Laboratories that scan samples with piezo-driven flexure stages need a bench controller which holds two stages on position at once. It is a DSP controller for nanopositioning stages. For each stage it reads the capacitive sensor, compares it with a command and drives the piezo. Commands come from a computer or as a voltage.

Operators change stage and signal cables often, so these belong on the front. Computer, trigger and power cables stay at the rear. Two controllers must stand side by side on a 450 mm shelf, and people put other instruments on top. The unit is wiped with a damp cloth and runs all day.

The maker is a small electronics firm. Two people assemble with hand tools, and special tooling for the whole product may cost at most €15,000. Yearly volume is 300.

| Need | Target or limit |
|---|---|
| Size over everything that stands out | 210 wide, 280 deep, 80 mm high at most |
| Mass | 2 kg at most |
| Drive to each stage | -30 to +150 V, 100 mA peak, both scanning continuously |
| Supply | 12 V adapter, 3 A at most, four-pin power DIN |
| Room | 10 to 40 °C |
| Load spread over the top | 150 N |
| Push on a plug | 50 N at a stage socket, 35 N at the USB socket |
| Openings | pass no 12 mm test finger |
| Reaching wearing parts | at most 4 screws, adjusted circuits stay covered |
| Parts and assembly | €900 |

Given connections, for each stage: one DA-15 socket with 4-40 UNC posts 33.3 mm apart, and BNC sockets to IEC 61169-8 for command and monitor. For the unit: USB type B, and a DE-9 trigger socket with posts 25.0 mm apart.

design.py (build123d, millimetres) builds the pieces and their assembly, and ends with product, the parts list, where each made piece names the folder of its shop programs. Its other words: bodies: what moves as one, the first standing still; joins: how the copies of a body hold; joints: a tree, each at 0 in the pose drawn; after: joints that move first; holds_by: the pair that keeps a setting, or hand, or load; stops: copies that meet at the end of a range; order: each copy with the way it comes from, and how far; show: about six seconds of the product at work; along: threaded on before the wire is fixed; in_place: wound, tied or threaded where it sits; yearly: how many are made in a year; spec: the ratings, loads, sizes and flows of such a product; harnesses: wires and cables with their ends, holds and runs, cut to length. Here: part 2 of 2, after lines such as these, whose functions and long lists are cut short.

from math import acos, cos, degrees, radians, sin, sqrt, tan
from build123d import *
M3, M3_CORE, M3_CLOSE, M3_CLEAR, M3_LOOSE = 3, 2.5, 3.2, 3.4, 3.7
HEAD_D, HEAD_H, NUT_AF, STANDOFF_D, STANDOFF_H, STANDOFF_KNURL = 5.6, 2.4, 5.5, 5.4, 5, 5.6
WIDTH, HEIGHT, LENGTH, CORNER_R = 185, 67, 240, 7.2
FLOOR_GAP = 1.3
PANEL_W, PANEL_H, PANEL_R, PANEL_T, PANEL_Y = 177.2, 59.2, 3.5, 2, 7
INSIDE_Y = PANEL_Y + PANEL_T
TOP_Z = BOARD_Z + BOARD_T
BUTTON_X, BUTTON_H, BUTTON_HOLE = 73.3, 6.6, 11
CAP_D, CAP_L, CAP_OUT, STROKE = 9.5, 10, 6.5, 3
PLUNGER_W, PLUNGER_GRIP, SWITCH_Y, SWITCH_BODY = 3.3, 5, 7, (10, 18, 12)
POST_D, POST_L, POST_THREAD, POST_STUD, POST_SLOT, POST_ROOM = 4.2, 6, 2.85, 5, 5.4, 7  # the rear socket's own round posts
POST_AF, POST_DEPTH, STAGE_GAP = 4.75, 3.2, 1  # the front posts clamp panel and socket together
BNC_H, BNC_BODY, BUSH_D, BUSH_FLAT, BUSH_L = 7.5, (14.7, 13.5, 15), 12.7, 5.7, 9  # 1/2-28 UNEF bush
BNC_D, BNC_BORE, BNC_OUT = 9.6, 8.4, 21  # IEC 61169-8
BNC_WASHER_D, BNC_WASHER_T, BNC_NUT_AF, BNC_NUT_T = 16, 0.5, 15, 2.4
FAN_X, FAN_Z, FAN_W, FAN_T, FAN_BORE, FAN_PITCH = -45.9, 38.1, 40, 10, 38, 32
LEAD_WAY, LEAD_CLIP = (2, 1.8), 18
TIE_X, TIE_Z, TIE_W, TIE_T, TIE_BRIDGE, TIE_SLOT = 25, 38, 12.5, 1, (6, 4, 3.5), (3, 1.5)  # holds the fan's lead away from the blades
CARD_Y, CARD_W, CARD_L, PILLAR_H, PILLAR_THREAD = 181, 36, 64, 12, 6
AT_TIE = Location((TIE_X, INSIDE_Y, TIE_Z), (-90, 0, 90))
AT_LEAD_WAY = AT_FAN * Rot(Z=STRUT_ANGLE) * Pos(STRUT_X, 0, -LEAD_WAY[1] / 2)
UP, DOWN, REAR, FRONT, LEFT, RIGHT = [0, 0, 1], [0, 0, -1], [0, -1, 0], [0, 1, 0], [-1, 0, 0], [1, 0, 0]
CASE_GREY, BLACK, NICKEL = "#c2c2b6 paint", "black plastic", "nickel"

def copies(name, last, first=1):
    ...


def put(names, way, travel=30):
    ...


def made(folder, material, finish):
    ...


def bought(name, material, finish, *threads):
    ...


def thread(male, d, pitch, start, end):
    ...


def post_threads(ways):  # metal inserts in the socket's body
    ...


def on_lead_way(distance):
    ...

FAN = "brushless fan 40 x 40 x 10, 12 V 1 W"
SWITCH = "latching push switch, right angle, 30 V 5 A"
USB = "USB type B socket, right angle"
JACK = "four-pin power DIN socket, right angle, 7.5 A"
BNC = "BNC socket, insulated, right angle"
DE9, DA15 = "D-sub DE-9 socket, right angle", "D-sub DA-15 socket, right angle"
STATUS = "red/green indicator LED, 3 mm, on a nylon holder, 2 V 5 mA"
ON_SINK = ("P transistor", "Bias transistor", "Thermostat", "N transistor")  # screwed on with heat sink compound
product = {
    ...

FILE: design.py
    "pieces": {
        "Base": made("base", "aluminium 6063-T6", "aluminium"),
        "Cover": made("cover", "galvanised steel DX51D", CASE_GREY),
        "Bezel": made("bezel", "ABS", "#625d55 plastic"),
        "Rear panel": made("rear_panel", "aluminium 6061-T6", CASE_GREY),
        "Front panel": made("front_panel", "aluminium 6061-T6", CASE_GREY),
        "Baffle": made("baffle", "PC V0", BLACK),
        "Main board": made("main_board", "FR4", "green plastic"),
        "Sensor card": made("sensor_card", "FR4", "green plastic"),
        "Shield": made("shield", "steel DC01", "tin"),
        "Heat sink": made("heat_sink", "aluminium 6063-T6", "black anodised aluminium"),
        "Primary winding": made("primary_winding", "copper winding", "copper"),
        "Secondary winding": made("secondary_winding", "copper winding", "copper"),
        "Fan": bought(FAN, "PBT-GF30", BLACK),
        "Fan seal": bought(FAN, "PET", "#c8c8c8 plastic"),
        "Fan rotor": bought(FAN, "PBT-GF30", BLACK),
        "Fan guard": bought("wire finger guard, 40 mm, holes on a 32 mm square", "cold-heading steel C10C", "chrome"),
        "Tie mount": bought("self-adhesive cable tie mount 12.5 x 12.5", "PA6", "white plastic"),
        "USB socket": bought(USB, "PBT-GF30", BLACK),
        "USB shell": bought(USB, "brass C260", NICKEL),
        "Trigger socket": bought(DE9, "PBT-GF30", BLACK, *post_threads(9)),
        "Trigger shell": bought(DE9, "steel DC01", NICKEL),
        "Trigger post": bought(DE9, "brass C360", NICKEL, thread(True, POST_THREAD, 0.635, [0, 0, 0], [0, 0, -POST_STUD]),
                               thread(False, POST_THREAD, 0.635, [0, 0, POST_L], [0, 0, 1])),
        "Stage socket": bought(DA15, "PBT-GF30", BLACK, *post_threads(15)),
        "Stage shell": bought(DA15, "steel DC01", NICKEL),
        "Jack post": bought("D-sub jack post 4-40 UNC", "brass C360", NICKEL, thread(True, POST_THREAD, 0.635, [0, 0, PANEL_T], [0, 0, -POST_STUD]),
                            thread(False, POST_THREAD, 0.635, [0, 0, POST_L], [0, 0, POST_L - POST_DEPTH])),
        "Power jack": bought(JACK, "PBT-GF30", BLACK),
        "Jack sleeve": bought(JACK, "brass C260", NICKEL),
        "Power switch": bought(SWITCH, "PBT-GF30", "grey plastic"),
        "Switch plunger": bought(SWITCH, "acetal (POM)", "white plastic"),
        "Button cap": bought("round cap 9.5 mm for a 3.3 mm plunger", "ABS", BLACK),
        "Power lamp": bought("green indicator LED, 3 mm, right angle, 2 V 5 mA", "PC", "#4a5a2a plastic"),
        "Status lamp": bought(STATUS, "PC", "#4a5a2a plastic"),
        "Lamp holder": bought(STATUS, "PA6", BLACK),
        "BNC socket": bought(BNC, "PBT-GF30", BLACK, thread(True, BUSH_D, 0.907, [0, 0, BNC_H], [0, -BUSH_L, BNC_H])),
        "BNC barrel": bought(BNC, "brass C360", NICKEL),
        "BNC washer": bought("lock washer 1/2 inch", "phosphor bronze", NICKEL),  # toothed inside
        "BNC nut": bought("panel nut 1/2-28 UNEF", "brass C360", NICKEL, thread(False, BUSH_D, 0.907, [0, 0, 0], [0, 0, BNC_NUT_T])),
        "P transistor": bought("P-channel MOSFET, 500 V, TO-220 full pack", "bakelite", BLACK),
        "N transistor": bought("N-channel MOSFET, 400 V, TO-220 full pack", "bakelite", BLACK),
        "Bias transistor": bought("NPN transistor 2SC4793, TO-220 full pack", "bakelite", BLACK),
        "Thermostat": bought("bimetal thermostat, TO-220, opens at 85 C, gold contacts", "PPS-GF40", BLACK),
        "Bobbin": bought("E25 bobbin, ten pins", "PBT-GF30 V0", BLACK),
        "Core half": bought("ferrite core E25/13/7, gapped", "ceramic ferrite MnZn", "dark grey plastic"),
        "Card socket": bought("socket strip 2 x 5, 2.54 pitch", "PBT-GF30", BLACK),
        "Card header": bought("pin header 2 x 5, 2.54 pitch", "PBT-GF30", BLACK),
        "Probe jack": bought("MCX coaxial jack, straight, for boards", "brass C360", "gold"),
        "Probe plug": bought("MCX coaxial plug, straight, slide-on, for boards", "brass C360", "gold"),
        "Pillar": bought("hexagon pillar M3 x 12, male-female", "brass C360", "brass", thread(True, M3, 0.5, [0, 0, 0], [0, 0, -PILLAR_THREAD]),
                         thread(False, M3, 0.5, [0, 0, PILLAR_H], [0, 0, PILLAR_H - PILLAR_THREAD])),
        "Panel screw": bought("countersunk screw ISO 7046 M3 x 12", "bolt steel 23MnB4", "zinc steel", thread(True, M3, 0.5, [0, 0, -1.7], [0, 0, -12])),
        "Spacer": bought("knurled compression limiter 5 x 3.2 x 2", "brass C360", NICKEL),
        "Spring washer": bought("spring lock washer DIN 127 M3", "spring steel", "zinc steel"),
        "Clinch nut": {"bought": "CLINCH M3"},
        "Cover screw": {"bought": "ISO7045 M3x5"},
        "Standoff": bought("self-clinching standoff M3 x 5, 5.4 barrel", "free-cutting steel 11SMnPb30", "zinc steel", thread(False, M3, 0.5, [0, 0, STANDOFF_H], [0, 0, 0])),
        "Foot": {"bought": "FOOT 12x5"},
        "Fan screw": {"bought": "ISO7045 M3x20", "finish": NICKEL},
        "Lock nut": {"bought": "ISO10511 M3"},
        "Board screw": {"bought": "ISO7045 M3x6"},
        "Sink screw": {"bought": "ISO7045 M3x6"},
        "Baffle screw": {"bought": "ISO7045 M3x6"},
        "Card screw": {"bought": "ISO7045 M3x6"},
        "Transistor screw": {"bought": "ISO7045 M3x8"},
    },
    "bodies": {"case": ["Base-1"], "button": ["Switch plunger-1", "Button cap-1"], "rotor": ["Fan rotor-1"]},
    "joins": [
        *[[name, "Base-1", "press"] for name in copies("Standoff", 14) + copies("Clinch nut", 4)],  # self-clinching: the base flows into a groove under each head
        *[[name, "Base-1", "glue"] for name in copies("Foot", 4)],  # self-adhesive
        ["Tie mount-1", "Rear panel-1", "glue"],  # self-adhesive
        *[[name, f"Bezel-{n}", "press"] for n in (1, 2) for name in copies("Spacer", 2 * n, 2 * n - 1)],
        *[[name, "Main board-1", "solder"] for name in (
            "Power jack-1", "Jack sleeve-1", "USB socket-1", "USB shell-1", "Trigger socket-1", "Power switch-1", "Power lamp-1", "Bobbin-1", *copies("BNC socket", 4),
            *[f"{kind}-{n}" for kind in ("Stage socket", "Status lamp", "Card socket", "Probe jack", *ON_SINK) for n in (1, 2)])],
        *[[f"{name}-{n}", f"Sensor card-{n}", "solder"] for name in ("Card header", "Probe plug", "Shield") for n in (1, 2)],
        *[[name, "Bobbin-1", "glue"] for name in ("Primary winding-1", *copies("Core half", 2))],  # varnish; the windings' ends are soldered to the pins
        ["Secondary winding-1", "Primary winding-1", "glue"], ["Core half-1", "Core half-2", "glue"],
        ["Button cap-1", "Switch plunger-1", "press"],  # the switch's own cap, which clips over a notch in the plunger
    ],
    "joints": [
        {"name": "power", "type": "slide", "on": "case", "moves": "button", "at": [BUTTON_X, INSIDE_Y + SWITCH_Y, TOP_Z + BUTTON_H], "axis": FRONT,
         "range": [0, STROKE], "holds_by": ["Power switch-1", "Switch plunger-1"]},  # it latches a little short of the full stroke
        {"name": "fan", "type": "hinge", "on": "case", "moves": "rotor", "at": [FAN_X, INSIDE_Y + FAN_T / 2, FAN_Z], "axis": FRONT},
    ],
    "stops": [{"joint": "power", "at": STROKE, "between": ["Switch plunger-1", "Power switch-1"]}],
    "harnesses": [{
        "name": "Fan lead", "after": "@bezel 1",
        "ends": {"fan": {"on": "Fan-1", "by": "lead", "at": on_lead_way(0), "out": list(-Plane(AT_LEAD_WAY).y_dir), "row": list(Plane(AT_LEAD_WAY).x_dir), "pitch": 1},
                 "board": {"board": "Main board-1", "ref": "J4"}},
        "holds": {"notch": {"by": "Fan-1", "at": on_lead_way(LEAD_CLIP), "along": list(-Plane(AT_LEAD_WAY).y_dir)},
                  "tie": {"tie": "Tie mount-1", "at": list((AT_TIE * Pos(Z=TIE_BRIDGE[2] + 1)).position), "along": UP}},
        "runs": [{"via": ["fan", LEAD_CLIP, "notch"], "dressed": True}, {"via": ["notch", 65, "tie", 80, "board"], "cover": "twisted"}],
        "wires": [["+12V", "fan.1", "board.1", "AWG28 red", 0.1], ["GND", "fan.2", "board.2", "AWG28 black", 0.1]],
    }],
    "order": [
        {"put": ["Base-1"]}, put(copies("Standoff", 14), DOWN), put(copies("Clinch nut", 4), UP), put(copies("Foot", 4), DOWN),
        *[{"group": f"bezel {n}", "steps": [{"put": [f"Bezel-{n}"]}, put(copies("Spacer", 2 * n, 2 * n - 1), way)]} for n, way in ((1, REAR), (2, FRONT))],
        {"group": "transformer", "steps": [
            {"put": ["Bobbin-1"]}, {"put": ["Primary winding-1"], "in_place": "wound"}, {"put": ["Secondary winding-1"], "in_place": "wound"},
            put(["Core half-1"], FRONT), put(["Core half-2"], REAR)]},
        *[{"group": f"output stage {n}", "steps": [
            {"put": [f"Heat sink-{n}"]}, put([f"{name}-{n}" for name in ON_SINK], LEFT),
            *[put(copies(name, 4 * n, 4 * n - 3), LEFT) for name in ("Spring washer", "Transistor screw")]]} for n in (1, 2)],
        {"group": "main board", "steps": [
            {"put": ["Main board-1"]}, put(["@output stage 1"], UP), put(["@output stage 2"], UP), put(copies("Sink screw", 4), DOWN),
            put(["Baffle-1"], UP, 60), put(copies("Baffle screw", 2), REAR), put(["@transformer"], UP),
            put(["USB socket-1", "USB shell-1"], UP), put(["Trigger socket-1", "Trigger shell-1", *copies("Trigger post", 2)], UP), put(["Power jack-1", "Jack sleeve-1"], UP),
            put(["Power switch-1", "Switch plunger-1"], UP), put(["Power lamp-1", *copies("Card socket", 2), *copies("Probe jack", 2)], UP),
            *[put([f"BNC socket-{n}", f"BNC barrel-{n}"], UP) for n in (1, 2, 3, 4)],
            *[put([f"Stage socket-{n}", f"Stage shell-{n}"], UP) for n in (1, 2)],
            *[put([f"Status lamp-{n}", f"Lamp holder-{n}"], UP) for n in (1, 2)],
            put(["Button cap-1"], REAR)]},
        put(["@main board"], UP), put(["@bezel 2"], FRONT, 40), put(["Front panel-1"], FRONT), put(copies("Panel screw", 4, 3), FRONT, 40),
        put(copies("Jack post", 4), FRONT), put(copies("BNC washer", 4), FRONT), put(copies("BNC nut", 4), FRONT),
        put(copies("Board screw", 8), UP, 70), put(copies("Pillar", 6), UP, 70),
        *[{"group": f"sensor {n}", "steps": [{"put": [f"Sensor card-{n}"]}, put([f"Card header-{n}", f"Probe plug-{n}"], DOWN), put([f"Shield-{n}"], UP)]} for n in (1, 2)],
        put(["@sensor 1"], UP, 70), put(["@sensor 2"], UP, 70), put(copies("Card screw", 6), UP, 70),
        {"group": "rear panel", "steps": [
            {"put": ["Rear panel-1"]}, put(["Tie mount-1"], FRONT), put(["Fan guard-1"], REAR), put(copies("Fan screw", 4), REAR),
            put(["Fan-1", "Fan seal-1", "Fan rotor-1"], FRONT), put(copies("Lock nut", 4), FRONT)]},
        # firmware and idle currents are set here, before the cover shuts the high voltage in
        put(["Cover-1"], REAR, LENGTH), put(copies("Cover screw", 4), DOWN),
        put(["@bezel 1"], REAR), put(["@rear panel"], REAR, 45), put(copies("Panel screw", 2), REAR),
    ],
    "show": [{"move": {"power": STROKE}, "seconds": 1}, {"light": True, "seconds": 1}, {"move": {"fan": 2880}, "seconds": 4, "steady": True}],
    "spec": {
        "size": [WIDTH, LENGTH - INSIDE_Y + BNC_OUT, HEIGHT + FLOOR_GAP], "grams": 1630, "volts": 12, "watts": 36, "ip": 20, "range_c": [10, 40],
        "work": [{"drive": "power", "by": "finger", "out": "power", "travel": STROKE, "newtons": 5}],
        "loads": [{"on": "Cover-1", "newtons": 150, "way": DOWN}, {"on": "Stage socket-1", "newtons": 50, "way": REAR}, {"on": "USB socket-1", "newtons": 35, "way": FRONT}],
        "mates": [["USB socket-1", "USB type B"], ["Trigger socket-1", "D-sub DE-9"], ["Power jack-1", "power DIN 4"],
                  *[[name, "D-sub DA-15"] for name in copies("Stage socket", 2)], *[[name, "BNC jack"] for name in copies("BNC barrel", 4)], ["Rear panel-1", "holes 32"]],
    },
}
